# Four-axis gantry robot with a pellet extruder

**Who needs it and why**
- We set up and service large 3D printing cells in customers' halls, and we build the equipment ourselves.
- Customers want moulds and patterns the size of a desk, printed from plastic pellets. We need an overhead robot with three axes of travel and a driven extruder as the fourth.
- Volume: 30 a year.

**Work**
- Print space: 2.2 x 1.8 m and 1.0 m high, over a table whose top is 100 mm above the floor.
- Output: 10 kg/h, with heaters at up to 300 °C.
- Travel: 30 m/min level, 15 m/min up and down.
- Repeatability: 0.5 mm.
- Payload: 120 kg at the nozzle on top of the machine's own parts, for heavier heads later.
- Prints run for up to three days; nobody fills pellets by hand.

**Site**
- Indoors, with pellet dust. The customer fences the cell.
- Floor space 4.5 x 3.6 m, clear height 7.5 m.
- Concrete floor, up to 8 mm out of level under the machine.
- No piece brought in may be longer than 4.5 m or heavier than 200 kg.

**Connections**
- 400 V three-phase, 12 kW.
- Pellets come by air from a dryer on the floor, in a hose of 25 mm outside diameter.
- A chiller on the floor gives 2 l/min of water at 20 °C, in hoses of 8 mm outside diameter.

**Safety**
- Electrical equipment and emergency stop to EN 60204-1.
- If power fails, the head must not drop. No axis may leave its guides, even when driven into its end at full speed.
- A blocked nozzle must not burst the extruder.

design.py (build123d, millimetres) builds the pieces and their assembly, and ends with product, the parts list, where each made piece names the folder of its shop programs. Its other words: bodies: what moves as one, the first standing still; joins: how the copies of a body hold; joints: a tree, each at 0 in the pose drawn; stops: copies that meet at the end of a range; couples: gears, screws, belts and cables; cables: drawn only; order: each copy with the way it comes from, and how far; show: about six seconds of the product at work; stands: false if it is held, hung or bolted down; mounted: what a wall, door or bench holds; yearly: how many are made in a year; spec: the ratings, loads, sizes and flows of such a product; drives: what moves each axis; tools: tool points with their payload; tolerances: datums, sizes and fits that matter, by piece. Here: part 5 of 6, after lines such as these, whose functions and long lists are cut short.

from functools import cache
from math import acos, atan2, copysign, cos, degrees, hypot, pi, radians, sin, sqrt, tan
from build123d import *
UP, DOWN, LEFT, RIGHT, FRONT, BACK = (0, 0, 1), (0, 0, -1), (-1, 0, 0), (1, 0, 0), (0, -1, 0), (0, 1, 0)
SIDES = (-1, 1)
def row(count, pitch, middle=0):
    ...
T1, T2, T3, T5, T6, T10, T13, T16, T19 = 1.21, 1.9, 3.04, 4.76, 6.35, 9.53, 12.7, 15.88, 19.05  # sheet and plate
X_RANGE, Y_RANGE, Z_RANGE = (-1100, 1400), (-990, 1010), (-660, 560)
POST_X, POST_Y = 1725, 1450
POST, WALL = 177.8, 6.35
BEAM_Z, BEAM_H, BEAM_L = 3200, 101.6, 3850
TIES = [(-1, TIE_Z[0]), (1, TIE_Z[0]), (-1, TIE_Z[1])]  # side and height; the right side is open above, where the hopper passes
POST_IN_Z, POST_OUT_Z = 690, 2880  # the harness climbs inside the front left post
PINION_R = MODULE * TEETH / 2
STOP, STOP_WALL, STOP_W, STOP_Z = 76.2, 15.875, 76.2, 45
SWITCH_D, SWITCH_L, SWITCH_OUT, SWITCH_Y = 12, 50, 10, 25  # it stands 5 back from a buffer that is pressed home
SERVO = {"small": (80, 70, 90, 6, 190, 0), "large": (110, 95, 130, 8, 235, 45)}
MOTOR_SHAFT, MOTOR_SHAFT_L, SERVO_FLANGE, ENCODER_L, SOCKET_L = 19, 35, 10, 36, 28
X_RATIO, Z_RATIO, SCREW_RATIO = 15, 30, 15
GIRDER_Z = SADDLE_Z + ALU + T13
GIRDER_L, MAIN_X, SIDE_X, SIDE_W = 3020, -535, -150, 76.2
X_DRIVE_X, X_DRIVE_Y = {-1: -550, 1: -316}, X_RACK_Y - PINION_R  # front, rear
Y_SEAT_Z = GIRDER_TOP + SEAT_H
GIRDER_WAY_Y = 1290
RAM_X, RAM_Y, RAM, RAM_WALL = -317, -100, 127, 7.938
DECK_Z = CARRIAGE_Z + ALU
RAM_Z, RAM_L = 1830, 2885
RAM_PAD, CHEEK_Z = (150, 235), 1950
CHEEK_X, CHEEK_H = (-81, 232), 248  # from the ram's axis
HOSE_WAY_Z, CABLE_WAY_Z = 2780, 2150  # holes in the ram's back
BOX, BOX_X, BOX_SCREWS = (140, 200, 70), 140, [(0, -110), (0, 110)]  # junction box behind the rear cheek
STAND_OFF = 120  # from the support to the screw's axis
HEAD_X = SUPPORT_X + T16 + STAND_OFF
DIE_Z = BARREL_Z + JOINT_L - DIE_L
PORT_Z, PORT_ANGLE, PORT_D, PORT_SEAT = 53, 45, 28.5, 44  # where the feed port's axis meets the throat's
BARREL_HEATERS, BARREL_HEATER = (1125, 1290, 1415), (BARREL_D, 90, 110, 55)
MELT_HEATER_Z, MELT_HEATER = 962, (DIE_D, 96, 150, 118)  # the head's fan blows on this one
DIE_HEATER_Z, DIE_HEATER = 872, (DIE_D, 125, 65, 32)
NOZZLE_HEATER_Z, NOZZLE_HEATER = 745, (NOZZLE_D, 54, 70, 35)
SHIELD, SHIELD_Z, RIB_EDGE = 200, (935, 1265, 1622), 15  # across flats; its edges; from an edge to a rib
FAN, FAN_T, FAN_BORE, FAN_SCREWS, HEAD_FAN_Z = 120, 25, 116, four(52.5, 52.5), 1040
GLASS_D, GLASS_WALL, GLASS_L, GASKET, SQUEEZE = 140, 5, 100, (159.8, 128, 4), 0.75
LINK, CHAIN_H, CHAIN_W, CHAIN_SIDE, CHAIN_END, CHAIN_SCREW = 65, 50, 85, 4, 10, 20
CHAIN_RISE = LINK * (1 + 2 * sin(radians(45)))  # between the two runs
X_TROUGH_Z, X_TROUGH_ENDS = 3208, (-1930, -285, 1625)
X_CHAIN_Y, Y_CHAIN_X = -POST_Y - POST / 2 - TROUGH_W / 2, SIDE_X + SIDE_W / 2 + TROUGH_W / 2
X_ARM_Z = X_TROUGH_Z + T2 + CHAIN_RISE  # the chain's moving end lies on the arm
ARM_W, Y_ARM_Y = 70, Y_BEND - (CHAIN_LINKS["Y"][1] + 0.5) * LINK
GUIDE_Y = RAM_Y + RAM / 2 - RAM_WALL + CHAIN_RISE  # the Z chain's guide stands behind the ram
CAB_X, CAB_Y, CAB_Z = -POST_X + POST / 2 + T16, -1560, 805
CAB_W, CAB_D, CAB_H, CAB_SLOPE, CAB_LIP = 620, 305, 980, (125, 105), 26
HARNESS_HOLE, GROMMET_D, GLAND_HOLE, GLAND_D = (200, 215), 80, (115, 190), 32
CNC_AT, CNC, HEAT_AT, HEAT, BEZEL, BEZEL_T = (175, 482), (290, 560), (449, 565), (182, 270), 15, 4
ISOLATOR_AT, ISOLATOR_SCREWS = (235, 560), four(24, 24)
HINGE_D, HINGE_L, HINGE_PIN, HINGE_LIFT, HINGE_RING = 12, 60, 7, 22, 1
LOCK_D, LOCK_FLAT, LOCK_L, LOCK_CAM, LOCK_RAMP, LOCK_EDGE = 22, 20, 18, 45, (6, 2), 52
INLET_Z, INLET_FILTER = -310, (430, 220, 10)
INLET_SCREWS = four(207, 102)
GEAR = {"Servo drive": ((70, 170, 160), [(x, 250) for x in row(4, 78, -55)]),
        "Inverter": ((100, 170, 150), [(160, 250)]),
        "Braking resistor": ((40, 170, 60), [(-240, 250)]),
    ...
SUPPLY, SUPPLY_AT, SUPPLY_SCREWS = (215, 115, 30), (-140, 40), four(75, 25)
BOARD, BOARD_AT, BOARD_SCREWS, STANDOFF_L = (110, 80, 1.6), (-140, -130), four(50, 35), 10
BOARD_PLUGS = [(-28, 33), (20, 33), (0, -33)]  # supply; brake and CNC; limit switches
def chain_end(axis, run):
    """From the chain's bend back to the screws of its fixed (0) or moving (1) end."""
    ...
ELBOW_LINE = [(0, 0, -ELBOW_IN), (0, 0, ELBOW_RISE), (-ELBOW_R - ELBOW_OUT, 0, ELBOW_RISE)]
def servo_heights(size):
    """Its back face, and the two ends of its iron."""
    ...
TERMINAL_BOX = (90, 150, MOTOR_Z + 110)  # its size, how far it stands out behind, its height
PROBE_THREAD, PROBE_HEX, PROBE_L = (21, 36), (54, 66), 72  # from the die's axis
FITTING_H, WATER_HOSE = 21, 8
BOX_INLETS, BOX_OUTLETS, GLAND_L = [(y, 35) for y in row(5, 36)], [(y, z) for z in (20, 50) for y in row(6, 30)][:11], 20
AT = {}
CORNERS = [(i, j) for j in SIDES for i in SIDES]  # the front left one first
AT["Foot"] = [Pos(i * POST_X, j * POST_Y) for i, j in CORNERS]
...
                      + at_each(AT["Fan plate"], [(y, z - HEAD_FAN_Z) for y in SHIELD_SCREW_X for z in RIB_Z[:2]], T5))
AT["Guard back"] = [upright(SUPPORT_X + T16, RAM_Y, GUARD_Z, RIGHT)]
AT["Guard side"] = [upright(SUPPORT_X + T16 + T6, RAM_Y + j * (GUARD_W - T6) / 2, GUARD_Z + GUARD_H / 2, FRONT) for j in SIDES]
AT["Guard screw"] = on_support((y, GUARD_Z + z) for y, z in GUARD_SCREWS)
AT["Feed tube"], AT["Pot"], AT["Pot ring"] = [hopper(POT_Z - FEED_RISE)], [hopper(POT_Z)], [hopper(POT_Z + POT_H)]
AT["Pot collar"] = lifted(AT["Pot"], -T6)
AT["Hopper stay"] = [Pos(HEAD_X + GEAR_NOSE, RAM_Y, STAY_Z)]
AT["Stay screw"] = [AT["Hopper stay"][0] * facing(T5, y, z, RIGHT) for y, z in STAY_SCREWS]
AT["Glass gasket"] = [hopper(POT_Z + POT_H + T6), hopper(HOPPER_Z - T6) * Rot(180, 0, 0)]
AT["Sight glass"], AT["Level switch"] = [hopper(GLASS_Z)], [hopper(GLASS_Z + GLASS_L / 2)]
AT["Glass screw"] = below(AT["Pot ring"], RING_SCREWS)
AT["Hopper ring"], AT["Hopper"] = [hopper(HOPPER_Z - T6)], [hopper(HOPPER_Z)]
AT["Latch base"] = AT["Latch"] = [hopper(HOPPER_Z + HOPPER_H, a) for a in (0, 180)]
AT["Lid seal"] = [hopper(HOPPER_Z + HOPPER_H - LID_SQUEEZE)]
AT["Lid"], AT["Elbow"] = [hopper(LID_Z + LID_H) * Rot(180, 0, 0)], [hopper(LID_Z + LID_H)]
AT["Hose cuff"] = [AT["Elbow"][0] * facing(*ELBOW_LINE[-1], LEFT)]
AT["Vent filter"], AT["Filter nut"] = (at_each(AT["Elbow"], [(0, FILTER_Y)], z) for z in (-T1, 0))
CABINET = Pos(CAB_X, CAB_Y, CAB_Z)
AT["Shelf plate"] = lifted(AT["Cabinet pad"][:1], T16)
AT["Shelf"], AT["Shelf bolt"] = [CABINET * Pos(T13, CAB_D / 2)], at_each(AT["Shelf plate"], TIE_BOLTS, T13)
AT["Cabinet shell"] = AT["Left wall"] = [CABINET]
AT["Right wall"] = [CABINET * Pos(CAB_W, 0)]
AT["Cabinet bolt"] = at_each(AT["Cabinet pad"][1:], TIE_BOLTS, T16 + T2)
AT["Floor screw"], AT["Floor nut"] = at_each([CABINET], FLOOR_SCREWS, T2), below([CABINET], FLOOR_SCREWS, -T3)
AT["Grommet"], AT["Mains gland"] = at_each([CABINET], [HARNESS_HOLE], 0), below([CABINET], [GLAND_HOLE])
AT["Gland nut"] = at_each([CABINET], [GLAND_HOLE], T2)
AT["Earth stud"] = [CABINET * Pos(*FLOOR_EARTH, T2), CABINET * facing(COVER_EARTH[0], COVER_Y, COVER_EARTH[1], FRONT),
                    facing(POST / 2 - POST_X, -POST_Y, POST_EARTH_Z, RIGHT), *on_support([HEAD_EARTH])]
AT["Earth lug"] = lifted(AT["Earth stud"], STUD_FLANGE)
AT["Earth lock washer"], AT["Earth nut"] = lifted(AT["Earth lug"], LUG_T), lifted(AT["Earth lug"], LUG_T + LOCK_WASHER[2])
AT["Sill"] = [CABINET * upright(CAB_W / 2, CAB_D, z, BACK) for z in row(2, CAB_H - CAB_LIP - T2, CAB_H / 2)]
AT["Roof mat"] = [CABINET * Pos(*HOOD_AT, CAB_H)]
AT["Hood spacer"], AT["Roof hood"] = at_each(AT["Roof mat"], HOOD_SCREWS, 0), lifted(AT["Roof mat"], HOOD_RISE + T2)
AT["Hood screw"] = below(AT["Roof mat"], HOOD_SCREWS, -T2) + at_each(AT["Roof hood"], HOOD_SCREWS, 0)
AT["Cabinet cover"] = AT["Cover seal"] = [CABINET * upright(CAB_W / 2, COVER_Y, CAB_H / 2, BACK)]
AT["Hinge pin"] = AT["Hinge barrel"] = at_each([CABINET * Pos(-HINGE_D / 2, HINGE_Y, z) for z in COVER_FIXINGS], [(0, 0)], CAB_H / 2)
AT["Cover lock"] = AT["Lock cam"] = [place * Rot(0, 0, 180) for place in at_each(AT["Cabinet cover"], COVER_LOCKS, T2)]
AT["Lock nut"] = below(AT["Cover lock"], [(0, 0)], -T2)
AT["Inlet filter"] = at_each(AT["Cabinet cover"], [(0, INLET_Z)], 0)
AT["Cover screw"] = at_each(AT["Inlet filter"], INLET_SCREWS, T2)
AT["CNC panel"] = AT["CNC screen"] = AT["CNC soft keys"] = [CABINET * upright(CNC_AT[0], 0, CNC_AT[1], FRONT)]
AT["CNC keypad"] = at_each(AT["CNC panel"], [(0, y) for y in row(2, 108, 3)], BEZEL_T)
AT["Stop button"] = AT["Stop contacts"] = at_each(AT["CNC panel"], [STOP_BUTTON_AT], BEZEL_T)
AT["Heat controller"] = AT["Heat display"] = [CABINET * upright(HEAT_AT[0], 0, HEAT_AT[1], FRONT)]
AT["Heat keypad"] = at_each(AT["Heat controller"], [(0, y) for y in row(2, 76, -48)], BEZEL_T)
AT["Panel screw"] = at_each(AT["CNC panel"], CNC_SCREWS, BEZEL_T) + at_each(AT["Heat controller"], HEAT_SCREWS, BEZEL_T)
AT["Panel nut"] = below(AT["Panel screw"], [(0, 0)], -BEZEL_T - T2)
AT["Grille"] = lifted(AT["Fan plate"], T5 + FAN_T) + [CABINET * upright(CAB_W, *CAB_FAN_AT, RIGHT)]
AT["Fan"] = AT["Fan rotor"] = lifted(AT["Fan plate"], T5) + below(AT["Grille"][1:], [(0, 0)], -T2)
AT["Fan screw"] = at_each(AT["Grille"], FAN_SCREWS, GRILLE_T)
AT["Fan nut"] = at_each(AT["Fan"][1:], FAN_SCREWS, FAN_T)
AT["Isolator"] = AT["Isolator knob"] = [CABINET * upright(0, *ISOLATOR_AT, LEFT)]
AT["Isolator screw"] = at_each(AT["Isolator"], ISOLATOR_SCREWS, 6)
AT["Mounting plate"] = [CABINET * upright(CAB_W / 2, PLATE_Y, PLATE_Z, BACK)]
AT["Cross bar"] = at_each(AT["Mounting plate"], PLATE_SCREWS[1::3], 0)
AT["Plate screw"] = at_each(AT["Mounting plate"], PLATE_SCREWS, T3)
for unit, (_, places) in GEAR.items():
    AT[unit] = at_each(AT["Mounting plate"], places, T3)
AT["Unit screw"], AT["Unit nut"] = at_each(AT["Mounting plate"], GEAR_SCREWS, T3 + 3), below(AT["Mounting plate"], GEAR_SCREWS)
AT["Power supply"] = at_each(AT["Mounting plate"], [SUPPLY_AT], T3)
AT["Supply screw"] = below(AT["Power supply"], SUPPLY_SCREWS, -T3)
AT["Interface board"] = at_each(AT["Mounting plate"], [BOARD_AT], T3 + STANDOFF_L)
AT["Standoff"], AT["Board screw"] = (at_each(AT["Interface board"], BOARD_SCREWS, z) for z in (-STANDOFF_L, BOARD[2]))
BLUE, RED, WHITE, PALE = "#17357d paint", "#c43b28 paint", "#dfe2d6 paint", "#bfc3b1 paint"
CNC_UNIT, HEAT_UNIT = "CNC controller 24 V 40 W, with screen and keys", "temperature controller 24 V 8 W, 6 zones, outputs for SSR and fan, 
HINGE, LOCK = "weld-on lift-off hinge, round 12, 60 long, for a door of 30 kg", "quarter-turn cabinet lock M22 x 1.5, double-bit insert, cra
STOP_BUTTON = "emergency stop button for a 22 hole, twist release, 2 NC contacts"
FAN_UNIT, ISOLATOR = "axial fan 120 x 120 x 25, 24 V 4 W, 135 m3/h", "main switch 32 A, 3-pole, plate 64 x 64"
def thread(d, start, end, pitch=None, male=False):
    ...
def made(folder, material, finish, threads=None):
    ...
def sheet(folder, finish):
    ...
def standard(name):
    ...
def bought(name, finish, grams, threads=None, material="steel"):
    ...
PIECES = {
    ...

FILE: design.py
    "Earth lug": bought("bare ring terminal 6 mm2, M6", "tin", 2.1, material="copper, tinned"),
    "Earth lock washer": bought("spring lock washer M6, DIN 127 B, 6.1 x 11.8 x 1.6", "zinc steel", 0.9),
    "Earth nut": standard("ISO4032 M6"),
    "Cabinet cover": sheet("cabinet_cover", PALE),
    "Cover screw": standard("ISO7380 M4x8"),
    "Cover seal": bought("self-adhesive EPDM foam strip 15 x 5", "black rubber", 35, material="foam"),
    "Inlet filter": bought("filter mat G3 in a frame 430 x 220 x 10", "grey plastic", 240, [thread(4, (x, y, 0), (x, y, 2 - INLET_FILTER[2])) for x, y in INLET_SCREWS], "PA6"),
    "Hinge pin": bought(HINGE, PALE, 32.4, material="mild steel S235"),
    "Hinge barrel": bought(HINGE, PALE, 18.6, material="mild steel S235"),
    "Cover lock": bought(LOCK, "chrome", 36, [thread(LOCK_D, (0, 0, 0), (0, 0, -LOCK_L), 1.5, True)], "zinc"),
    "Lock cam": bought(LOCK, "zinc steel", 45),
    "Lock nut": bought(LOCK, "zinc steel", 12, [thread(LOCK_D, (0, 0, 0), (0, 0, 6), 1.5)]),
    "CNC panel": bought(CNC_UNIT, "#1c2226 paint", 4200, material="aluminium"),
    "CNC screen": bought(CNC_UNIT, "#0c0e0e plastic", 200, material="PC"),
    "CNC soft keys": bought(CNC_UNIT, "#8f9490 plastic", 15, material="PC"),
    "CNC keypad": bought(CNC_UNIT, "#7d838a plastic", 40, material="PC"),
    "Stop button": bought(STOP_BUTTON, "red plastic", 28, [thread(22, (0, 0, -13), (0, 0, -0.5), 1.5, True)], "PA6"),
    "Stop contacts": bought(STOP_BUTTON, "grey plastic", 32, [thread(22, (0, 0, -BEZEL_T), (0, 0, -13.5), 1.5)], "PA6"),
    "Heat controller": bought(HEAT_UNIT, "#5c605e plastic", 1200, material="ABS"),
    "Heat display": bought(HEAT_UNIT, "#b9babd plastic", 60, material="PC"),
    "Heat keypad": bought(HEAT_UNIT, "#8b8c8e plastic", 20, material="PC"),
    "Panel screw": standard("ISO7380 M4x10"),
    "Panel nut": standard("CLINCH M4"),
    "Fan": bought(FAN_UNIT, "black plastic", 102, material="PBT-GF30"),
    "Fan rotor": bought(FAN_UNIT, "dark grey plastic", 70, material="PBT-GF30"),
    "Grille": bought("finger guard for a 120 fan, with filter mat", "black plastic", 45, material="ABS"),
    "Fan screw": standard("ISO7380 M4x40"),
    "Fan nut": standard("ISO4032 M4"),
    "Isolator": bought(ISOLATOR, "black plastic", 170, [thread(4, (x, y, -T2), (x, y, -T2 - 12)) for x, y in ISOLATOR_SCREWS], "PA6"),
    "Isolator knob": bought(ISOLATOR, "red plastic", 36, material="ABS"),
    "Isolator screw": standard("ISO7380 M4x16"),
    "Mounting plate": made("mounting_plate", "galvanised steel DX51D", "zinc steel"),
    "Plate screw": standard("ISO7380 M5x10"),
    "Servo drive": bought("AC servo drive 400 V 1.5 kW, 5 A, 15 A peak, safe torque off, DC bus terminals, control supply 24 V 0.7 A", "dark grey plastic", 1700, material="PC-ABS"),
    "Inverter": bought("frequency inverter 400 V 2.2 kW, 5.5 A, with heat sink and fan", "dark grey plastic", 1900, material="aluminium"),
    "Braking resistor": bought("braking resistor 100 ohm 200 W, with thermal switch", "aluminium", 700, material="aluminium"),
    "Heater relay": bought("solid state relay 25 A, 400 V AC, control 24 V DC, on its heat sink", "black plastic", 250, material="aluminium"),
    "Breaker": bought("circuit breaker 3-pole C25 (fuse of the live cores)", "white plastic", 330, material="PA6"),
    "Heater breaker": bought("circuit breaker 3-pole C10 (fuse of the heaters)", "white plastic", 330, material="PA6"),
    "Supply breaker": bought("circuit breaker 1-pole C6 (fuse of the 24 V supply)", "white plastic", 110, material="PA6"),
    "Contactor": bought("contactor 3-pole 32 A, coil 24 V DC, with mirror contact", "light grey plastic", 520, material="PA6"),
    "Safety relay": bought("safety relay 24 V, two channels, force-guided contacts: 2 instant, 2 delayed 0.5 s", "yellow plastic", 200, material="PA6"),
    "Terminal strip": bought("terminal strip in two tiers, 144-way 32 A, with earth terminals", "grey plastic", 1400, material="PA6"),
    "Unit screw": standard("ISO7380 M4x10"),
    "Unit nut": standard("CLINCH M4"),
    "Power supply": bought("enclosed power supply 24 V 200 W, 8.8 A, 215 x 115 x 30", "aluminium", 660, [thread(4, (x, y, 0), (x, y, 4)) for x, y in SUPPLY_SCREWS], "aluminium"),
    "Supply screw": standard("ISO7380 M4x6"),
    "Interface board": made("interface_board", "FR4", "green plastic"),
    "Standoff": bought("brass hexagon standoff M3 x 10 with a stud of 6", "brass", 2.2, [thread(3, (0, 0, 0), (0, 0, -6), male=True), thread(3, (0, 0, STANDOFF_L), (0, 0, STANDOFF_L - 6))], "brass"),
    "Board screw": standard("ISO4762 M3x6"),
}

# ================================================================ what moves as one
def every(*names):
    return [f"{name}-{n + 1}" for name in names for n in range(len(AT[name]))]


def some(name, of, *sets):
    """The copies of a piece that belong to some of several like sets, which count from 1."""
    size = len(AT[name]) // of
    return [f"{name}-{(s - 1) * size + n + 1}" for s in sets for n in range(size)]


def stop_sets(*sets):
    return ([c for name in ("Stop", "Stop screw", "Stop dowel", "Buffer", "Buffer body", "Buffer nut") for c in some(name, 8, *sets)]
            + [c for name in ("Limit switch", "Switch nut") for s in sets for c in some(name, 6, s - 2)])


def drive_cases(*sets):
    return [c for name in ("Reducer", "Reducer screw", "Servo", "Servo stator", "Servo encoder", "Servo screw") for c in some(name, 3, *sets)]


def pinion_train(n):
    return ([f"{name}-{n}" for name in ("Pinion", "Pinion screw", "Pinion shaft", "Pinion bearing inner", "Coupling", "Coupling screw", "Reducer output")]
            + some("Pinion key", 2, n))


BODIES = {
    "frame": [],
    "bridge": every("X block", "X block screw", "Front saddle", "Rear saddle", "Pinion bearing outer", "Main girder", "Side girder", "Main shoe",
                    "Side shoe", "Shoe screw", "Saddle dowel", "Girder cap", "Rack seat", "Rail seat", "Girder chord", "Drive pad", "Pedestal", "Pedestal foot",
                    "Pedestal screw", "Bridge arm", "Bridge trough", "Y rail", "Y rail screw", "Y rack", "Y rack screw", "X chain loop", "Y chain")
    + some("Beam cap", 3, 3) + some("Trough screw", 2, 2) + some("Arm screw", 2, 1) + some("Chain screw", 5, 2, 3) + stop_sets(5, 6) + drive_cases(1, 2)
    + some("Seat pin", 3, 3) + some("Edge guard", 2, 2) + ["Small edge guard-1"],
    "carriage": every("Y block", "Y block screw", "Carriage", "Tower side", "Tower front", "Tower back", "Tower screw", "Deck screw", "Z block",
                      "Z block screw", "Tower dowel", "Carriage arm", "Guide foot", "Chain guide", "Guide screw", "Y chain loop", "Z chain", "Z reducer",
                      "Z reducer screw", "Z servo", "Z servo stator", "Z servo encoder", "Z brake", "Z servo screw")
    + some("Arm screw", 2, 2) + some("Chain screw", 5, 4, 5) + drive_cases(3),
    "ram": every("Ram", "Ram pad", "Ram pin", "Z rail", "Z rail screw", "Z rack", "Z rack screw", "Z chain loop", "Ram chain screw", "Cheek", "Cheek screw", "Junction box",
                 "Box screw", "Head support", "Support screw", "Gear case", "Screw motor", "Motor cowl", "Gear bolt", "Bearing housing", "Quill bearing outer",
                 "Lower plug", "Upper plug", "Housing washer", "Shaft seal", "Throat", "Flange screw", "Barrel", "Die", "Nozzle", "Barrel heater", "Die heater",
                 "Nozzle heater", "Die guide", "Shield rib", "Rib screw", "Lower shield", "Upper shield", "Fan plate", "Shield screw", "Guard back",
                 "Guard side", "Guard screw", "Feed tube", "Hopper stay", "Stay screw", "Pot collar", "Pot", "Pot ring", "Glass gasket", "Sight glass",
                 "Level switch", "Glass screw", "Hopper ring", "Hopper", "Latch base", "Latch", "Lid seal", "Lid", "Elbow", "Hose cuff", "Vent filter",
                 "Filter nut", "Cheek dowel", "Support dowel", "Ram edge guard", "Water fitting", "Water plug", "Melt heater", "Rupture disc", "Pressure sensor")
    + ["Fan-1", "Fan rotor-1", "Grille-1", "Earth stud-4", "Earth lug-4", "Earth lock washer-4", "Earth nut-4"]
    + some("Fan screw", 2, 1) + stop_sets(7, 8),
    "screw": every("Screw", "Screw key", "Screw tip", "Quill", "Quill screw", "Quill bearing inner", "Shaft washer", "Gear output"),
    "screw rotor": ["Screw rotor-1"], "thrust cage": ["Thrust rollers-1"],
    "x front pinion": pinion_train(1), "x front rotor": ["Servo rotor-1", "Reducer input-1", "Clamp screw-1"],
    "x rear pinion": pinion_train(2), "x rear rotor": ["Servo rotor-2", "Reducer input-2", "Clamp screw-2"],
    "y pinion": ["Pinion-3", "Pinion screw-3", "Reducer output-3"], "y rotor": ["Servo rotor-3", "Reducer input-3", "Clamp screw-3"],
    "z pinion": ["Ram pinion-1", "Pinion screw-4", "Z reducer output-1"], "z rotor": ["Z servo rotor-1", "Z reducer input-1", "Clamp screw-4"],
    "cover": every("Cabinet cover", "Cover seal", "Inlet filter", "Cover screw", "Hinge barrel", "Cover lock", "Lock nut")
    + ["Earth stud-2", "Earth lug-2", "Earth lock washer-2", "Earth nut-2"],
    "lower lock": ["Lock cam-1"], "upper lock": ["Lock cam-2"],
}


def place_of(copy):
    name, number = copy.rsplit("-", 1)
    return AT[name][int(number) - 1]


def plain(vector):
    return [round(v, 4) + 0.0 for v in vector]


def hinge(name, carrier, copy):
    place = place_of(copy)
    return {"name": name, "type": "hinge", "on": carrier, "moves": name, "at": plain(place.position), "axis": plain(place.z_axis.direction)}


def slide(name, carrier, body, copy, axis, travel):
    return {"name": name, "type": "slide", "on": carrier, "moves": body, "at": plain(place_of(copy).position), "axis": list(axis), "range": list(travel)}


# each servo: its name, its carrier, its slide, its pinion and rack, its reducer, the ratio, and the pinion's sense
SERVOS = [("x front", "bridge", "x", "Pinion-1", "X rack-1", "Reducer {}-1", X_RATIO, -1),
          ("x rear", "bridge", "x", "Pinion-2", "X rack-2", "Reducer {}-2", X_RATIO, 1),
          ("y", "carriage", "y", "Pinion-3", "Y rack-1", "Reducer {}-3", X_RATIO, 1),
          ("z", "carriage", "z", "Ram pinion-1", "Z rack-1", "Z reducer {}-1", Z_RATIO, 1)]
JOINTS = [slide("x", "frame", "bridge", "X block-1", RIGHT, X_RANGE), slide("y", "bridge", "carriage", "Y block-1", BACK, Y_RANGE),
          slide("z", "carriage", "ram", "Z block-1", UP, Z_RANGE), hinge("screw", "ram", "Quill-1"), hinge("screw rotor", "ram", "Screw rotor-1"),
          hinge("thrust cage", "ram", "Thrust rollers-1")]
LOCKS, COVER_OPEN = {"lower lock": 90, "upper lock": 90}, 201.3  # the cover swings round to the post
JOINTS += [{**hinge("cover", "frame", "Hinge pin-1"), "range": [0, COVER_OPEN], "after": LOCKS, "holds_by": "hand"}]
JOINTS += [{**hinge(name, "cover", cam), "range": [0, LOCKS[name]], "holds_by": [cam, "Right wall-1"]} for name, cam in zip(LOCKS, every("Lock cam"))]
# The fans' rotors, the buffers' rods, the lid's toggle clips, the main switch and the stop button move as sold, and have no joints here
COUPLES = [{"follows": "screw rotor", "drive": "screw", "ratio": SCREW_RATIO, "between": ["Screw rotor-1", "Gear output-1"], "unit": True}]
for name, carrier, axis, wheel, teeth, reducer, ratio, sense in SERVOS:
    JOINTS += [hinge(f"{name} pinion", carrier, wheel), hinge(f"{name} rotor", carrier, reducer.format("input"))]
    COUPLES += [{"follows": f"{name} pinion", "drive": axis, "ratio": sense * degrees(1 / PINION_R), "between": [wheel, teeth]},
                {"follows": f"{name} rotor", "drive": f"{name} pinion", "ratio": ratio, "between": [reducer.format("input"), reducer.format("output")], "unit": True}]


def rack_drive(joint, servo, motors, torque, ratio, brake=False):
    """Force at the rack from motors of 3000 rpm, with 90% of it left after the gearing."""
    force = round(motors * torque * ratio * 0.9 / PINION_R * 1000, -1)
    return {"joint": joint, "by": servo, "rated": force, "peak": 2.5 * force, "speed": round(3000 / 60 / ratio * 2 * pi * PINION_R), "brake": brake}


# ================================================================ order of assembly
def first(*copies):
    return [{"put": list(copies)}]


def put(copies, way=None, travel=40):
    """Copies come from the way given, or each along its own z axis."""
    steps = {}
    for copy in copies:
        steps.setdefault(tuple(plain(way or place_of(copy).z_axis.direction)), []).append(copy)
    return [{"put": names, "from": list(way), "travel": travel} for way, names in steps.items()]


def reach(copies, travel, way=None):
    """Copies that stand in a corner come in sideways, and then along their own z axis."""
    steps = {}
    for copy in copies:
        place = place_of(copy)
        side = way or (0, copysign(300, place.position.Y - copysign(POST_Y, place.position.Y)), 0)  # away from the frame's plane
        steps.setdefault((tuple(plain(place.z_axis.direction * travel)), side), []).append(copy)
    return [{"put": names, "path": [list(move) for move in path]} for path, names in steps.items()]


def aside(name, steps, way=None, travel=200):
    return [{"group": name, "steps": steps}, {"put": [f"@{name}"], **({"from": plain(way), "travel": travel} if way else {})}]


JOINS = []


def weld(base, *others):
    """Each of the others is (copies, way)."""
    JOINS.extend([base, copy, "weld"] for copies, _ in others for copy in copies)
    return [step for copies, way in others for step in put(copies, way, 100)]


def clinched(sheet_copy, nuts):
    JOINS.extend([sheet_copy, nut, "press"] for nut in nuts)
    return first(sheet_copy) + put(nuts, travel=10)


def doweled(base, dowels):
    JOINS.extend([base, dowel, "press"] for dowel in dowels)
    return put(dowels, travel=20)


def earthed(n):
    return put([f"Earth lug-{n}"], travel=15) + put([f"Earth lock washer-{n}"], travel=15) + put([f"Earth nut-{n}"], travel=15)


def post_steps(n):
    post = f"Post-{n - 1}" if n > 1 else "Cabinet post-1"
    i, j = CORNERS[n - 1]
    pads = [pad for pad in every("Tie pad") if i * place_of(pad).position.X > 0 and j * place_of(pad).position.Y > 0]
    pads += some("Brace pad", 4, n)[:1] + (every("Cabinet pad") + ["Earth stud-3"] if n == 1 else [])
    JOINS.extend([f"{plate}-{n}", copy, "weld"] for plate in ("Foot", "Cap") for copy in some(f"{plate} gusset", 4, n))
    return first(post) + weld(post, ([f"Foot-{n}"], DOWN), ([f"Cap-{n}"], UP), (some("Foot gusset", 4, n), UP), (some("Cap gusset", 4, n), DOWN), (pads, None))


def beam_steps(beam, n):
    return first(beam) + weld(beam, (some("Beam cap", 3, n) + some("Beam pad", 2, n) + some("Brace pad", 2, n)[1::2], None), ([f"Beam seat-{n}"], UP))


def strut_steps(strut, plates):
    return first(strut) + weld(strut, *[([plate], -place_of(plate).z_axis.direction) for plate in plates])


def guide_steps(axis, way=None):
    return put(every(f"{axis} rail", f"{axis} rack"), way) + put(every(f"{axis} rail screw", f"{axis} rack screw"))


def stop_steps(*sets):
    bases = ["Beam seat-2"] * 2 + ["Beam seat-1"] * 2 + ["Rail seat-1"] * 2 + ["Ram-1"] * 2
    steps = [step for s in sets for step in doweled(bases[s - 1], some("Stop dowel", 8, s))] + put(some("Stop", 8, *sets)) + put(some("Stop screw", 8, *sets))
    for s in sets:
        steps += put([f"Buffer-{s}", f"Buffer body-{s}"], travel=80) + put([f"Buffer nut-{s}"], travel=45)
    switches = [s - 2 for s in sets if s > 2]
    return steps + put(some("Limit switch", 6, *switches), travel=60) + put(some("Switch nut", 6, *switches))


def saddle_steps(saddle, n):
    rings, shaft = [f"Pinion bearing inner-{n}", f"Pinion bearing outer-{n}"], f"Pinion shaft-{n}"
    JOINS.append([shaft, rings[0], "press"])
    return (first(saddle) + put(rings, UP) + put([shaft], UP, 70) + put(some("Pinion key", 2, n), place_of(shaft).x_axis.direction, 15)
            + put([f"Pinion-{n}"], DOWN, 45) + put([f"Pinion screw-{n}"])
            + doweled(saddle, [dowel for dowel in every("Saddle dowel") if SIDES[n - 1] * place_of(dowel).position.Y > 0]))


def drive_steps(reducer, servo, n, of, hub, hub_screw):
    """The reducer takes its pinion or coupling on the bench; the motor follows once the reducer is screwed down."""
    out = place_of(f"{reducer}-{n}").z_axis.direction
    motor = [f"{servo}{piece}-{n}" for piece in ("", " stator", " rotor", " encoder")] + (["Z brake-1"] if of == 1 else [])
    JOINS.append([f"{reducer} input-{n}", f"{servo} rotor-{n}", "clamp"])
    bench = first(*[f"{reducer}{piece}-{n}" for piece in ("", " output", " input")]) + put([hub], -out, 80) + put([hub_screw])
    return (aside(f"{reducer.lower()} {n}", bench, out, 120) + put(some(f"{reducer} screw", of, n)) + put(motor, out, 50)
            + put(some(f"{servo} screw", of, n)) + put([f"Clamp screw-{n if of > 1 else 4}"], travel=80))


def chain_steps(axis, n, arm):
    bench = first(*every(f"{axis} chain", f"{axis} chain loop")) + put([arm], DOWN, 20) + put(some("Chain screw", 5, 2 * n), travel=15)
    return aside(f"{axis} chain", bench, UP, 300) + put(some("Chain screw", 5, 2 * n - 1)) + put(some("Arm screw", 2, n))


# Set screws, and the screws of rails, racks, blocks, reducers and sight glass go in with threadlocker; the glass's screws are drawn up
# until its gaskets are a fifth thinner. The rear X blocks, the side girder's rail and the right tower side are drawn up last, when their
# slide has been run from end to end. The ram is propped until its drive is in; none of this is a step here
ORDER = first(*every("Anchor"))
for n in (1, 2, 3, 4):
    ORDER += aside(f"post {n}", post_steps(n), UP, 80)
ORDER += put(every("Levelling screw")) + put(some("Edge guard", 2, 1), travel=15)
for n, tie in enumerate(every("Floor tie", "Top tie"), 1):
    ORDER += aside(f"tie {n}", strut_steps(tie, some("Tie plate", len(TIES), n)), UP, 300)
ORDER += put(every("Tie bolt"))
for n, beam in enumerate(every("Front beam", "Rear beam"), 1):
    ORDER += aside(f"beam {n}", beam_steps(beam, n), UP)
ORDER += reach(every("Beam bolt"), 40)
for n in (1, 2, 3, 4):
    ORDER += aside(f"brace {n}", strut_steps(f"Brace-{n}", some("Brace plate", 4, n)), place_of(f"Brace-{n}").z_axis.direction)
ORDER += reach(every("Brace bolt"), 35) + put(every("Anchor washer")) + put(every("Anchor nut"))  # the posts are fixed once the frame stands square and level
ORDER += put(every("Cable trough"), FRONT) + put(every("Chain trough"), FRONT) + put(some("Trough screw", 2, 1))
ORDER += doweled("Beam seat-1", some("Seat pin", 3, 1)) + doweled("Beam seat-2", some("Seat pin", 3, 2))
ORDER += guide_steps("X") + put(every("X block"), RIGHT, 2000) + stop_steps(1, 2, 3, 4)

# bridge
ORDER += aside("front saddle", saddle_steps("Front saddle-1", 1), UP) + aside("rear saddle", saddle_steps("Rear saddle-1", 2), UP) + put(every("X block screw"))
ORDER += aside("main girder", first("Main girder-1") + weld("Main girder-1", (some("Beam cap", 3, 3), None), (every("Main shoe"), DOWN),
                                                              (["Rack seat-1", "Drive pad-1"], UP)), UP)
ORDER += aside("side girder", first("Side girder-1") + weld("Side girder-1", (every("Girder cap"), None), (every("Side shoe", "Girder chord"), DOWN),
                                                              (["Rail seat-1"], UP)), UP)
ORDER += put(some("Edge guard", 2, 2) + ["Small edge guard-1"], travel=15)
ORDER += aside("pedestal", first("Pedestal-1") + weld("Pedestal-1", (["Pedestal foot-1"], DOWN), (["Drive pad-2"], UP)), UP)
ORDER += put(every("Shoe screw", "Pedestal screw")) + put(["Bridge trough-1"], RIGHT) + put(["Bridge trough-2"], RIGHT) + put(some("Trough screw", 2, 2))
ORDER += doweled("Rack seat-1", some("Seat pin", 3, 3)) + guide_steps("Y") + put(every("Y block"), BACK, 1700) + stop_steps(5, 6)
for n in (1, 2):
    ORDER += drive_steps("Reducer", "Servo", n, 3, f"Coupling-{n}", f"Coupling screw-{n}")

# carriage and ram
TOWER_STEPS = first("Tower back-1")
for n in (1, 2):
    side = first(f"Tower side-{n}") + put(some("Z block", 2, n), (3 - 2 * n, 0, 0)) + put(some("Z block screw", 2, n))
    TOWER_STEPS += aside(f"tower side {n}", side, FRONT, 40)
TOWER_STEPS += put(["Tower front-1"]) + put(every("Tower screw")) + doweled("Tower front-1", some("Tower dowel", 2, 1)) + doweled("Tower back-1", some("Tower dowel", 2, 2))
TOWER_STEPS += put(["Carriage-1"], DOWN, 140) + put(every("Deck screw"))
ORDER += aside("carriage", TOWER_STEPS, UP) + put(every("Y block screw")) + drive_steps("Reducer", "Servo", 3, 3, "Pinion-3", "Pinion screw-3")
ORDER += aside("ram", first("Ram-1") + weld("Ram-1", (every("Ram pad"), None)) + doweled("Ram-1", every("Ram pin")) + guide_steps("Z"), UP, 2100)
ORDER += drive_steps("Z reducer", "Z servo", 1, 1, "Ram pinion-1", "Pinion screw-4") + stop_steps(7, 8) + put(every("Ram edge guard"), travel=15)
ORDER += aside("chain guide", first("Chain guide-1") + weld("Chain guide-1", (["Guide foot-1"], DOWN)), UP) + put(every("Guide screw"))
ORDER += chain_steps("X", 1, "Bridge arm-1") + chain_steps("Y", 2, "Carriage arm-1")
ORDER += put(every("Z chain", "Z chain loop"), UP, 1450) + put(some("Chain screw", 5, 5) + every("Ram chain screw"), travel=20)
for n, way in ((1, FRONT), (2, BACK)):
    ORDER += doweled(f"Ram pad-{n}", some("Cheek dowel", 2, n)) + put([f"Cheek-{n}"], way) + doweled(f"Cheek-{n}", [f"Support dowel-{n}"])
ORDER += put(every("Cheek screw")) + put(["Junction box-1"]) + put(every("Box screw"))

# head
JOINS += [["Quill-1", "Quill bearing inner-1", "press"], ["Throat-1", "Shaft seal-1", "press"],
          ["Sight glass-1", "Level switch-1", "clamp"], ["Nozzle-1", "Nozzle heater-1", "clamp"],
          *[["Die-1", band, "clamp"] for band in every("Melt heater", "Die heater")], *[["Barrel-1", band, "clamp"] for band in every("Barrel heater")]]
EXTRUDER = (first("Quill-1") + put(every("Quill bearing inner", "Quill bearing outer"), DOWN, 50)
            + put(every("Shaft washer", "Thrust rollers", "Housing washer"), UP)
            + aside("screw", first("Screw-1") + put(["Screw key-1"], FRONT) + put(["Screw tip-1"], DOWN), DOWN, 70) + put(["Quill screw-1"]) + put(["Bearing housing-1"], UP, 90)
            + aside("throat", first("Throat-1") + put(["Shaft seal-1"], UP) + put(every("Water fitting", "Water plug")), DOWN, 720)
            + put(every("Gear case", "Gear output", "Screw motor", "Screw rotor", "Motor cowl"), UP, 60) + put(every("Flange screw"), travel=130)
            + put(["Quill screw-2"], travel=70) + put(every("Lower plug", "Upper plug"))
            + put(["Barrel-1"], DOWN, 560) + put(every("Barrel heater"), DOWN, 480) + put(["Die-1"], DOWN, 60) + put(["Melt heater-1"], DOWN, 280)
            + put(["Nozzle-1"], DOWN))
FEED = first("Feed tube-1") + weld("Feed tube-1", (["Hopper stay-1"], UP), (["Pot collar-1"], UP), (["Pot-1"], UP)) + weld("Pot-1", (["Pot ring-1"], UP))
JOINS += [["Pot collar-1", "Pot-1", "weld"], ["Elbow-1", "Hose cuff-1", "clamp"]]
HOPPER = (FEED + put(["Glass gasket-1"], UP) + put(["Sight glass-1"], UP) + put(["Level switch-1"], UP, 90) + put(["Glass gasket-2"], UP)
          + aside("hopper body", first("Hopper-1") + weld("Hopper-1", (["Hopper ring-1"], DOWN), (["Latch base-1"], RIGHT), (["Latch base-2"], LEFT)), UP)
          + put(every("Glass screw"), travel=130) + put(["Lid seal-1"], UP)
          + aside("lid", first("Lid-1") + weld("Lid-1", (["Elbow-1"], UP)) + put(["Vent filter-1"], DOWN, 70) + put(["Filter nut-1"]), UP)
          + put(["Latch-1"], RIGHT) + put(["Latch-2"], LEFT) + put(["Hose cuff-1"]))
HEAD = (first("Head support-1") + weld("Head support-1", (["Earth stud-4"], LEFT)) + earthed(4) + put(every("Die guide", "Shield rib"), RIGHT) + put(every("Rib screw"))
        + aside("extruder", EXTRUDER, UP, 1400) + put(every("Gear bolt")) + reach(every("Rupture disc", "Pressure sensor"), 44, (0, 200, 0))
        + put(["Die heater-1"], DOWN, 250) + put(["Nozzle heater-1"], DOWN, 130)
        + aside("nozzle guard", first("Guard back-1") + weld("Guard back-1", (every("Guard side"), RIGHT)), DOWN, 220) + put(every("Guard screw"))
        + put(["Lower shield-1", "Upper shield-1"], FRONT, 120) + put(["Lower shield-2", "Upper shield-2"], BACK, 120)
        + put(["Fan plate-1"]) + put(every("Shield screw")) + put(["Fan-1", "Fan rotor-1"]) + put(["Grille-1"]) + put(some("Fan screw", 2, 1), travel=50))
ORDER += aside("head", HEAD, RIGHT) + put(every("Support screw"))
ORDER += aside("hopper", HOPPER, (cos(radians(PORT_ANGLE)), 0, sin(radians(PORT_ANGLE))), 100) + put(every("Stay screw"))

# cabinet
BOX_STEPS = (clinched("Cabinet shell-1", every("Panel nut")) + weld("Cabinet shell-1", (["Earth stud-1"], UP))
             + aside("left wall", first("Left wall-1") + weld("Left wall-1", (every("Hinge pin"), LEFT)), LEFT) + weld("Left wall-1", (every("Cross bar"), RIGHT))
             + put(["Right wall-1"], RIGHT, 200) + weld("Cabinet shell-1", (every("Sill"), BACK)))
JOINS += [["Cabinet shell-1", wall, "weld"] for wall in every("Left wall", "Right wall")] + [["Right wall-1", bar, "weld"] for bar in every("Cross bar")]
JOINS += [["Cabinet cover-1", "Cover seal-1", "glue"]]
COVER_STEPS = (first("Cabinet cover-1") + weld("Cabinet cover-1", (["Earth stud-2"], FRONT), (every("Hinge barrel"), LEFT)) + earthed(2)
               + put(every("Cover seal", "Inlet filter"), FRONT) + put(every("Cover screw", "Cover lock")) + put(every("Lock nut")) + put(every("Lock cam"), FRONT))
PLATE_STEPS = (clinched("Mounting plate-1", every("Unit nut")) + put(every(*GEAR, "Power supply", "Standoff")) + put(every("Unit screw", "Supply screw"))
               + put(["Interface board-1"]) + put(every("Board screw")))
ORDER += aside("shelf", first("Shelf-1") + weld("Shelf-1", (["Shelf plate-1"], LEFT)), RIGHT) + reach(every("Shelf bolt"), 35, (0, 0, -200))
ORDER += aside("cabinet", BOX_STEPS, RIGHT) + reach(every("Cabinet bolt"), 60, (0, 400, 0)) + put(every("Floor screw")) + put(every("Floor nut"))
ORDER += put(["Grommet-1"], UP) + put(every("Mains gland", "Gland nut")) + earthed(1) + earthed(3)
ORDER += (put(every("Hood spacer")) + put(some("Hood screw", 2, 1), travel=15) + put(["Roof mat-1"]) + put(["Roof hood-1"])
          + put(some("Hood screw", 2, 2), travel=15))
ORDER += put(every("CNC panel", "CNC screen", "CNC soft keys", "CNC keypad", "Heat controller", "Heat display", "Heat keypad"), FRONT, 90) + put(every("Panel screw"))
ORDER += put(["Stop button-1"]) + put(["Stop contacts-1"], BACK)
ORDER += put(["Grille-2", "Fan-2", "Fan rotor-2"]) + put(some("Fan screw", 2, 2), travel=50) + put(every("Fan nut"))
ORDER += aside("switchgear", PLATE_STEPS, BACK, 250) + put(every("Plate screw"))
ORDER += reach(["Isolator-1"], -30, (0, 200, 0)) + put(["Isolator knob-1"]) + put(every("Isolator screw"))
ORDER += [{"group": "cover", "steps": COVER_STEPS},  # it is hung on its pins while open, with its locks turned back
          {"put": ["@cover"], "turn": {"at": plain(place_of("Hinge pin-1").position), "axis": list(UP), "angle": 180}, "from": list(UP), "travel": 2 * HINGE_LIFT}]

# ================================================================ electrics
# Rails
#   400 V 3~ 25 A: mains gland, main switch, breaker. Behind the two contactors in series: four servo drives (5 A, 15 A peak; their
#     DC buses are linked, and the first one switches the braking resistor), the inverter (5.5 A) and, behind a breaker of 10 A, six
#     heater relays (two on each pair of phases, 2.5 A each at most).
#   24 V 8.8 A: power supply behind a breaker of 6 A. It feeds CNC (1.7 A), temperature controller, safety relay, contactor coils,
#     two fans (0.2 A each), level switch, pressure sensor and the interface board (six limit switches); the Z brake (0.8 A) has its
#     24 V only by the safety relay's two instant contacts, in series. The servo drives' control inputs (0.7 A each) hang on it too,
#     so that their alarm contacts, encoders and bus stay alive while the contactors are open.
#   Earth: a stud each on cabinet, cover, frame and head; the motors have an earth core in their cables.
# Loads
#   X front, X rear, Y and Z servo: one drive each; a power cable 4 x 1.5 (Z: with a pair for the brake) and an encoder cable.
#   Z brake: relay on the interface board, which the CNC switches and reads back.
#   Screw motor: inverter; cable 4 x 1.5 by the junction box. The temperature controller's alarm relay frees the inverter only
#     while all six zones are hot and the melt is under 250 bar.
#   Heaters: three barrel zones, two on the die, and the nozzle, each with its relay and thermocouple; cable 10 x 0.75 by the junction box.
#   Head fan: the cooling output of the die's upper zone, so it runs only while that is too hot.
#   Thermocouples, head fan, pressure sensor, level switch and both Z switches: one signal cable from the junction box.
#   X and Y switches: a cable each. All six close one input of the CNC through the interface board; each is set to open 2 mm before
#     its buffer is touched, and the buffer takes the whole blow. The level switch has an input of its own on the CNC, which starts
#     the pellet dryer's blower by a lead that runs beside the hose.
#   Stop button: two channels to the safety relay; the servo drives' alarm contacts and the resistor's thermal switch lie in the same loop.
#     It stops in category 1: the instant contacts close the Z brake and make the drives brake (0.1 s from full speed); after 0.5 s
#     the delayed ones take the torque off and drop both contactors, whose mirror contacts must have closed before the next start.
# Cores that share a way are drawn as one cable
# All field cables start at the terminal strip, climb inside the front left post and lie side by side in the chains.
def course(body, radius, *corners, lane=(0, 0), side=UP):
    """Points along straight runs with round corners; the lane lies off the middle line, toward `side` and across it."""
    corners, side = [Vector(c) for c in corners], Vector(side)
    heads = [(b - a).normalized() for a, b in zip(corners, corners[1:])]
    radii = radius if isinstance(radius, tuple) else [radius] * len(heads)
    marks = [(corners[0], heads[0], side)]
    for corner, a, b, r in zip(corners[1:], heads, heads[1:], radii):
        angle = a.get_angle(b)
        cut = r * tan(radians(angle / 2))
        if (corner - a * cut - marks[-1][0]).length > 8:
            marks.append((corner - a * cut, a, side))
        side = side.rotate(Axis((0, 0, 0), a.cross(b)), angle)
        marks.append((corner + b * cut, b, side))
    if (corners[-1] - marks[-1][0]).length < 8:
        marks.pop()
    marks.append((corners[-1], heads[-1], side))
    return [[body, plain(p + s * lane[0] + h.cross(s) * lane[1]), plain(h)] for p, h, s in marks]


def spot(copy, *point):
    return (place_of(copy) * Pos(*point)).position


def cable(d, *courses, finish="black rubber"):
    return {"d": d, "finish": finish, "through": [mark for marks in courses for mark in marks]}


LOOP_X, LOOP_R = 51, CHAIN_RISE / 2 - 0.1  # the middle line of a chain's bend
GIRDER_MID = GIRDER_Z + BEAM_H / 2

HOLE_X, HOLE_Y = CAB_X + HARNESS_HOLE[0], CAB_Y + HARNESS_HOLE[1]


def through_chain(axis, fixed, moving, lane):
    at = lambda x, z: spot(f"{axis} chain-1", x, 0, z)
    side = place_of(f"{axis} chain-1").z_axis.direction
    start, end = (-chain_end(axis, run) - LINK / 2 for run in (0, 1))
    return (course(fixed, 0, at(start - 10, 0), at(start, 0), lane=lane, side=side)[1:]
            + course(moving, LOOP_R, at(LOOP_X - LOOP_R, 0), at(LOOP_X, 0), at(LOOP_X, CHAIN_RISE), at(end, CHAIN_RISE), lane=lane, side=side))


def up_the_post(lane):
    """From behind the post to the trough's left end."""
    x, z = X_TROUGH_ENDS[0] - 110, X_TROUGH_Z + T2 + CHAIN_H / 2
    return (course("frame", 85, (-POST_X, -POST_Y + POST / 2 + 20, POST_IN_Z), (-POST_X, -POST_Y, POST_IN_Z), (-POST_X, -POST_Y, POST_IN_Z + 300), lane=lane)
            + course("frame", 85, (-POST_X, -POST_Y, POST_OUT_Z - 300), (-POST_X, -POST_Y, POST_OUT_Z), (x + 100, -POST_Y, POST_OUT_Z), lane=lane, side=RIGHT)
            + course("frame", 90, (x, X_CHAIN_Y, z - 90), (x, X_CHAIN_Y, z), (X_TROUGH_ENDS[0], X_CHAIN_Y, z), lane=lane, side=LEFT))


def out_of_cabinet(lane):
    start = spot("Terminal strip-1", CAB_W / 2 - HARNESS_HOLE[0] + 2 * lane[1] + 0.7 * lane[0], -GEAR["Terminal strip"][0][1] / 2, 25)
    turn = (-POST_X, HOLE_Y + 190, POST_IN_Z)
    return [["frame", plain(start), list(DOWN)]] + course("frame", (80, 70), (HOLE_X, HOLE_Y, CAB_Z + 20), (HOLE_X, HOLE_Y, POST_IN_Z), turn,
                                                          (-POST_X, HOLE_Y + 60, POST_IN_Z), lane=lane, side=Vector(turn[0] - HOLE_X, 190, 0).normalized())[:-1]


def to_bridge(lane):
    return out_of_cabinet(lane) + up_the_post(lane) + through_chain("X", "frame", "bridge", lane)


BETWEEN_X, X_UPPER_Z = -285, X_ARM_Z + CHAIN_H / 2


def round_the_girder(lane):
    """From the X chain in between the girders, and up to the side girder's hole."""
    lane = (-lane[0], -lane[1])
    return (course("bridge", 97, (BETWEEN_X + 97, X_CHAIN_Y, X_UPPER_Z), (BETWEEN_X, X_CHAIN_Y, X_UPPER_Z), (BETWEEN_X, X_CHAIN_Y + 97, X_UPPER_Z), lane=lane)[1:]
            + course("bridge", 97, (BETWEEN_X, -GIRDER_WAY_Y - 97, GIRDER_MID), (BETWEEN_X, -GIRDER_WAY_Y, GIRDER_MID),
                     (BETWEEN_X + 97, -GIRDER_WAY_Y, GIRDER_MID), lane=lane))


def to_carriage(lane):
    flipped = (-lane[0], -lane[1])
    return (to_bridge(lane) + round_the_girder(lane)
            + course("bridge", 55, (Y_CHAIN_X - 55, -GIRDER_WAY_Y, GIRDER_MID), (Y_CHAIN_X, -GIRDER_WAY_Y, GIRDER_MID), (Y_CHAIN_X, -GIRDER_WAY_Y + 55, GIRDER_MID), lane=flipped)
            + through_chain("Y", "bridge", "carriage", flipped))


Y_EXIT = (Y_CHAIN_X, Y_ARM_Y - LINK / 2, DECK_Z + T5 + CHAIN_H / 2)


def to_ram(lane, z_lane):
    x, y, z = Y_EXIT
    under = GUIDE_Y - CHAIN_H / 2
    return (to_carriage(lane) + course("carriage", y - under, Y_EXIT, (x, under, z), (x - 100, under, z), lane=lane)[1:]
            + through_chain("Z", "carriage", "ram", z_lane))


def socket(copy, size, encoder):
    """The end of a servo's power or encoder socket."""
    back = servo_heights(size)[0]
    return spot(copy, SERVO[size][0] / 2 + SOCKET_L, 0, back + 16 if encoder else back - 20)


POWER, ENCODER, SENSOR, HOSE = 9, 6, 4.5, 25
CABLES = []
for encoder, d, lanes in ((0, POWER, [(10, 17), (0, 17), (-10, 17), (0, 7.5)]), (1, ENCODER, [(10.5, 25), (3.5, 25), (-10.5, 25), (-3.5, 25)])):
    front, rear, y_servo, z_servo = (socket(copy, size, encoder) for copy, size in (("Servo-1", "small"), ("Servo-2", "small"), ("Servo-3", "small"), ("Z servo-1", "large")))
    out = 32 + 12 * encoder
    x, y, z = Y_EXIT
    CABLES += [
        cable(d, to_bridge(lanes[0]), course("bridge", 32, (-330, X_CHAIN_Y - 10, X_UPPER_Z + 20), (-410 - out, -X_DRIVE_Y - 130, X_UPPER_Z + 130),
                                             (front.X + out, front.Y, front.Z - 130), front + (out, 0, 0), front)[2:]),
        cable(d, to_bridge(lanes[1]), round_the_girder(lanes[1]),
              course("bridge", 30, (SIDE_X, -GIRDER_WAY_Y + 75, GIRDER_MID), (SIDE_X, GIRDER_WAY_Y, GIRDER_MID), (-222, GIRDER_WAY_Y, GIRDER_MID),
                     (-222, X_DRIVE_Y - 30, GIRDER_MID), (-222, X_DRIVE_Y - 30, GIRDER_MID + 90), lane=(12 * encoder - 6, 0)),
              course("bridge", 30, rear + (out, 0, -90), rear + (out, 0, 0), rear)),
        cable(d, to_carriage(lanes[2]), course("carriage", 40, (x + 8, y - 40, z + 70), (x + 8, y - 40, y_servo.Z), (-250, y_servo.Y, y_servo.Z), y_servo)),
        cable(d, to_carriage(lanes[3]), course("carriage", 50, (x + 14, -100, z + 10 * encoder), (x + 14, z_servo.Y, z_servo.Z), z_servo))]

BOX_IN, BOX_OUT = ([spot("Junction box-1", i * (BOX[0] / 2 + GLAND_L), *gland) for gland in glands] for i, glands in ((1, BOX_INLETS), (-1, BOX_OUTLETS)))
for lane, across, end in zip(((-10, -2), (0, -2), (10, -2)), row(3, 13), BOX_IN):  # screw motor, heaters, signals
    x = RAM_X + across
    CABLES.append(cable(POWER, to_ram(lane, (0, 12 - across * 0.9)),
                        course("ram", 36, (RAM_X - 38 + across / 2, RAM_Y + across, HOSE_WAY_Z + 200), (RAM_X - 38 + across / 2, RAM_Y + across, HOSE_WAY_Z - 100)),
                        course("ram", 36, (x, RAM_Y, CABLE_WAY_Z + 150), (x, RAM_Y, CABLE_WAY_Z), (x, end.Y, CABLE_WAY_Z), (x, end.Y, end.Z), end)))


def from_the_floor(d, x, lane, z_lane):
    """A hose from a unit on the floor, up the post and through the three chains."""
    y = 310 - POST_Y
    return (course("frame", 90, (x, y + 110, d / 2), (x, y, d / 2 + 1), (x + 100, y - 10, POST_IN_Z), (x + 140, y - 120, POST_IN_Z))[:3]
            + to_ram(lane, z_lane)[len(out_of_cabinet(lane)):])


# pellets come by air from a dryer on the floor, in a wire-wound polyurethane hose that bears bends of its own diameter's radius
ELBOW_END = spot("Elbow-1", *ELBOW_LINE[-1])
CABLES.append(cable(HOSE, from_the_floor(HOSE, -POST_X - 120, (0, -21), (0, -21)),
                    course("ram", 80, (RAM_X, RAM_Y - 30, HOSE_WAY_Z + 300), (RAM_X, RAM_Y - 30, HOSE_WAY_Z), (RAM_X, RAM_Y + 170, HOSE_WAY_Z),
                           (RAM_X + 150, RAM_Y + 170, HOSE_WAY_Z - 10))[:-1],
                    [["ram", [0, RAM_Y + 110, ELBOW_END.Z + 20], plain(Vector(1, -0.4, -0.2).normalized())], ["ram", plain(ELBOW_END), list(RIGHT)]]))

# water comes from a chiller on the floor, 2 l/min at 20 C, and goes back to it; the feed port stays near 40 C
for i, fitting in zip(SIDES, every("Water fitting")):
    end, x, y, z = spot(fitting, 0, 0, FITTING_H), RAM_X + 6 * i, RAM_Y + 113, CHEEK_Z - CHEEK_H / 2 + 5 + 5 * i
    CABLES.append(cable(WATER_HOSE, from_the_floor(WATER_HOSE, -POST_X - 150 + 6 * i, (10 * i, 7.5), (10 * i, 6)),
                        course("ram", 30, (RAM_X + 38, RAM_Y + 6 * i, HOSE_WAY_Z + 200), (RAM_X + 38, RAM_Y + 6 * i, HOSE_WAY_Z - 100)),
                        course("ram", 40, (x, RAM_Y - 15, CABLE_WAY_Z + 150), (x, RAM_Y - 15, CABLE_WAY_Z - 14), (x, y, CABLE_WAY_Z - 14), (x, y, z),
                               (end.X, y, z), (end.X, y, end.Z), end), finish="black polyurethane"))


# limit switches
def switch_tail(n, behind=0):
    return spot(f"Limit switch-{n}", 0, 0, SWITCH_OUT - SWITCH_L - behind)


def switch_lead(body, n):
    return course(body, 0, switch_tail(n, 45), switch_tail(n))


BEAM_EDGE = (-POST_Y - 68, BEAM_Z + BEAM_H + SENSOR)
HIGH_LEAD, REAR_LEAD = switch_tail(2), switch_tail(4, 80)
CABLES += [cable(SENSOR, out_of_cabinet((19, 4)), up_the_post((19, 4))[:-2], switch_lead("frame", 1)),
           cable(SENSOR, out_of_cabinet((-19, 4)), up_the_post((-19, 4))[:-2],
                 course("frame", 30, (X_TROUGH_ENDS[0] - 10, *BEAM_EDGE), (HIGH_LEAD.X + 90, *BEAM_EDGE), HIGH_LEAD + (90, 0, 0), HIGH_LEAD)),
           cable(SENSOR, to_bridge((4, 31)), course("bridge", 30, (-250, -GIRDER_L / 2 - 30, Y_SEAT_Z + 20), (-250, -GIRDER_L / 2, Y_SEAT_Z + 40))[1:], switch_lead("bridge", 3)),
           cable(SENSOR, to_bridge((-4, 31)), round_the_girder((-4, 31)),
                 course("bridge", 24, (SIDE_X, -GIRDER_WAY_Y + 75, GIRDER_MID), (SIDE_X, GIRDER_WAY_Y, GIRDER_MID), (-210, GIRDER_WAY_Y, GIRDER_MID),
                        (-210, X_DRIVE_Y, GIRDER_MID), lane=(15, 0)),
                 course("bridge", 16, (-210, REAR_LEAD.Y - 50, GIRDER_MID + 15), (-210, REAR_LEAD.Y, GIRDER_MID + 15), (-210, REAR_LEAD.Y, REAR_LEAD.Z), REAR_LEAD, switch_tail(4)))]
BOX_Y = BOX_IN[0].Y
for n, x, end, corners in ((5, RAM_X + 31, BOX_IN[4], [(RAM_X - 28, BOX_Y, HOSE_WAY_Z + 20), (RAM_X - 28, BOX_Y, HOSE_WAY_Z - 100)]),
                           (6, RAM_X + 24, BOX_IN[3], [(RAM_X + 50, RAM_Y + RAM / 2 + STOP_Z, RAM_Z + RAM_L + 25), (RAM_X + 50, RAM_Y + 30, RAM_Z + RAM_L + 25),
                                                       (RAM_X + 50, RAM_Y + 30, CABLE_WAY_Z + 100), (RAM_X, RAM_Y + 30, CABLE_WAY_Z + 14), (RAM_X, BOX_Y, CABLE_WAY_Z + 14)])):
    CABLES.append(cable(SENSOR, course("ram", 15, switch_tail(n), switch_tail(n, 50), *corners, (x, BOX_Y, CABLE_WAY_Z - 20), (x, BOX_Y, end.Z), end)))

# on the head
BEHIND = RAM_Y + SHIELD / 2 + 30
EARTH_OUT, *BARREL_OUT, FAN_OUT, LEVEL_OUT, MELT_OUT, SENSOR_OUT, NOZZLE_OUT, DIE_OUT, MOTOR_OUT = BOX_OUT
MOTOR_GLAND = spot("Screw motor-1", 0, TERMINAL_BOX[1] - 24, TERMINAL_BOX[2] - TERMINAL_BOX[0] / 2 - 20)
CABLES.append(cable(POWER, course("ram", 40, MOTOR_OUT, (MOTOR_GLAND.X, MOTOR_GLAND.Y, MOTOR_OUT.Z), MOTOR_GLAND)))


def coil():
    """Spare heater cable, wound round the shield; it passes between shield and support, and lies on the ribs."""
    heights = [1385, 1350, 1376, 1332, 1358, 1314, 1340, 1297, 1318, 1228, 1262]  # at each half turn, from the right side on
    points = []
    for k in range(3, 8 * (len(heights) - 1) + 3):
        half, a = min(k // 8, len(heights) - 2), radians(22.5 * k)
        share = (1 - cos(pi * (k / 8 - half))) / 2
        points.append(Vector(HEAD_X + max(119 * cos(a), 10 - STAND_OFF), RAM_Y + 119 * sin(a), heights[half] + share * (heights[half + 1] - heights[half])))
    return [["ram", plain(p), plain((b - a).normalized())] for a, p, b in zip(points, points[1:], points[2:])]


def heater_lead(copy, size):
    return spot(copy, 0, size[1] / 2 + 17, size[3])


DIE_LEAD, NOZZLE_LEAD = heater_lead("Die heater-1", DIE_HEATER), heater_lead("Nozzle heater-1", NOZZLE_HEATER)
CABLES.append(cable(14, course("ram", 50, DIE_OUT, (HEAD_X + 45, DIE_OUT.Y, DIE_OUT.Z), (HEAD_X + 45, BEHIND + 10, 1470)), coil(),
                    course("ram", 45, (HEAD_X, BEHIND + 15, 1130), (HEAD_X, BEHIND + 15, DIE_LEAD.Z), DIE_LEAD), finish="black silicone"))
LEAD_ENDS = [heater_lead(band, BARREL_HEATER) for band in every("Barrel heater")] + [heater_lead("Melt heater-1", MELT_HEATER), spot("Pressure sensor-1", 0, 0, PROBE_L), NOZZLE_LEAD]
for n, (start, end) in enumerate(zip([*BARREL_OUT, MELT_OUT, SENSOR_OUT, NOZZLE_OUT], LEAD_ENDS)):
    x, y, z = row(3, 6, HEAD_X + 11 - STAND_OFF)[n % 3], start.Y, end.Z + (60 if n == 1 else 0)  # the second one passes over the coil
    last = [(x, y, z), (x, RAM_Y, z), (end.X - 18, RAM_Y, z), (end.X - 18, RAM_Y, end.Z)][:4 if n == 1 else 2] if end is not NOZZLE_LEAD else [
        (x, y, DIE_Z), (end.X - 18, y, DIE_Z - 2 * RIB_EDGE - 10), (end.X - 18, y, end.Z)]
    CABLES.append(cable(4, course("ram", 13, start, (x, y, start.Z), *last, end), finish="grey glass fibre"))
LEVEL_LEAD, FAN_LEAD = spot("Level switch-1", -GLASS_D / 2 - 14, 11, 0), spot("Fan-1", FAN / 2, 30, FAN_T / 2)
CABLES += [cable(SENSOR, course("ram", 50, LEVEL_OUT, (HEAD_X + 30, BEHIND + 25, LEVEL_OUT.Z), (HEAD_X + 60, BEHIND, 1640), (HEAD_X + 200, RAM_Y + 60, 1640),
                                (HEAD_X + 235, RAM_Y + 60, 1940), (HEAD_X + 115, RAM_Y + 70, 2030), LEVEL_LEAD + (0, 90, 0), LEVEL_LEAD)),
           cable(3, course("ram", 20, FAN_OUT, (HEAD_X + 20, BEHIND + 8, FAN_OUT.Z), (HEAD_X + 20, BEHIND + 8, FAN_LEAD.Z),
                           (FAN_LEAD.X, BEHIND + 8, FAN_LEAD.Z), FAN_LEAD))]


# in the cabinet
def terminal(copy, end, across=0):
    """On the upper (1) or lower (-1) row of a unit's terminals."""
    _, h, d = GEAR[copy.rsplit("-", 1)[0]][0]
    return spot(copy, across, end * (h / 2 - 4), d - 8)


def strip(way):
    return terminal("Terminal strip-1", 1, 11 * way)


def in_cabinet(*point):
    return (CABINET * Pos(*point)).position


SUPPLY_END = [spot("Power supply-1", SUPPLY[0] / 2 - 9, y, 16) for y in row(4, 22)]
BOARD_END = [spot("Interface board-1", x, y, BOARD[2]) for x, y in BOARD_PLUGS]
DRIVES, RELAYS = every("Servo drive", "Inverter"), every("Heater relay")
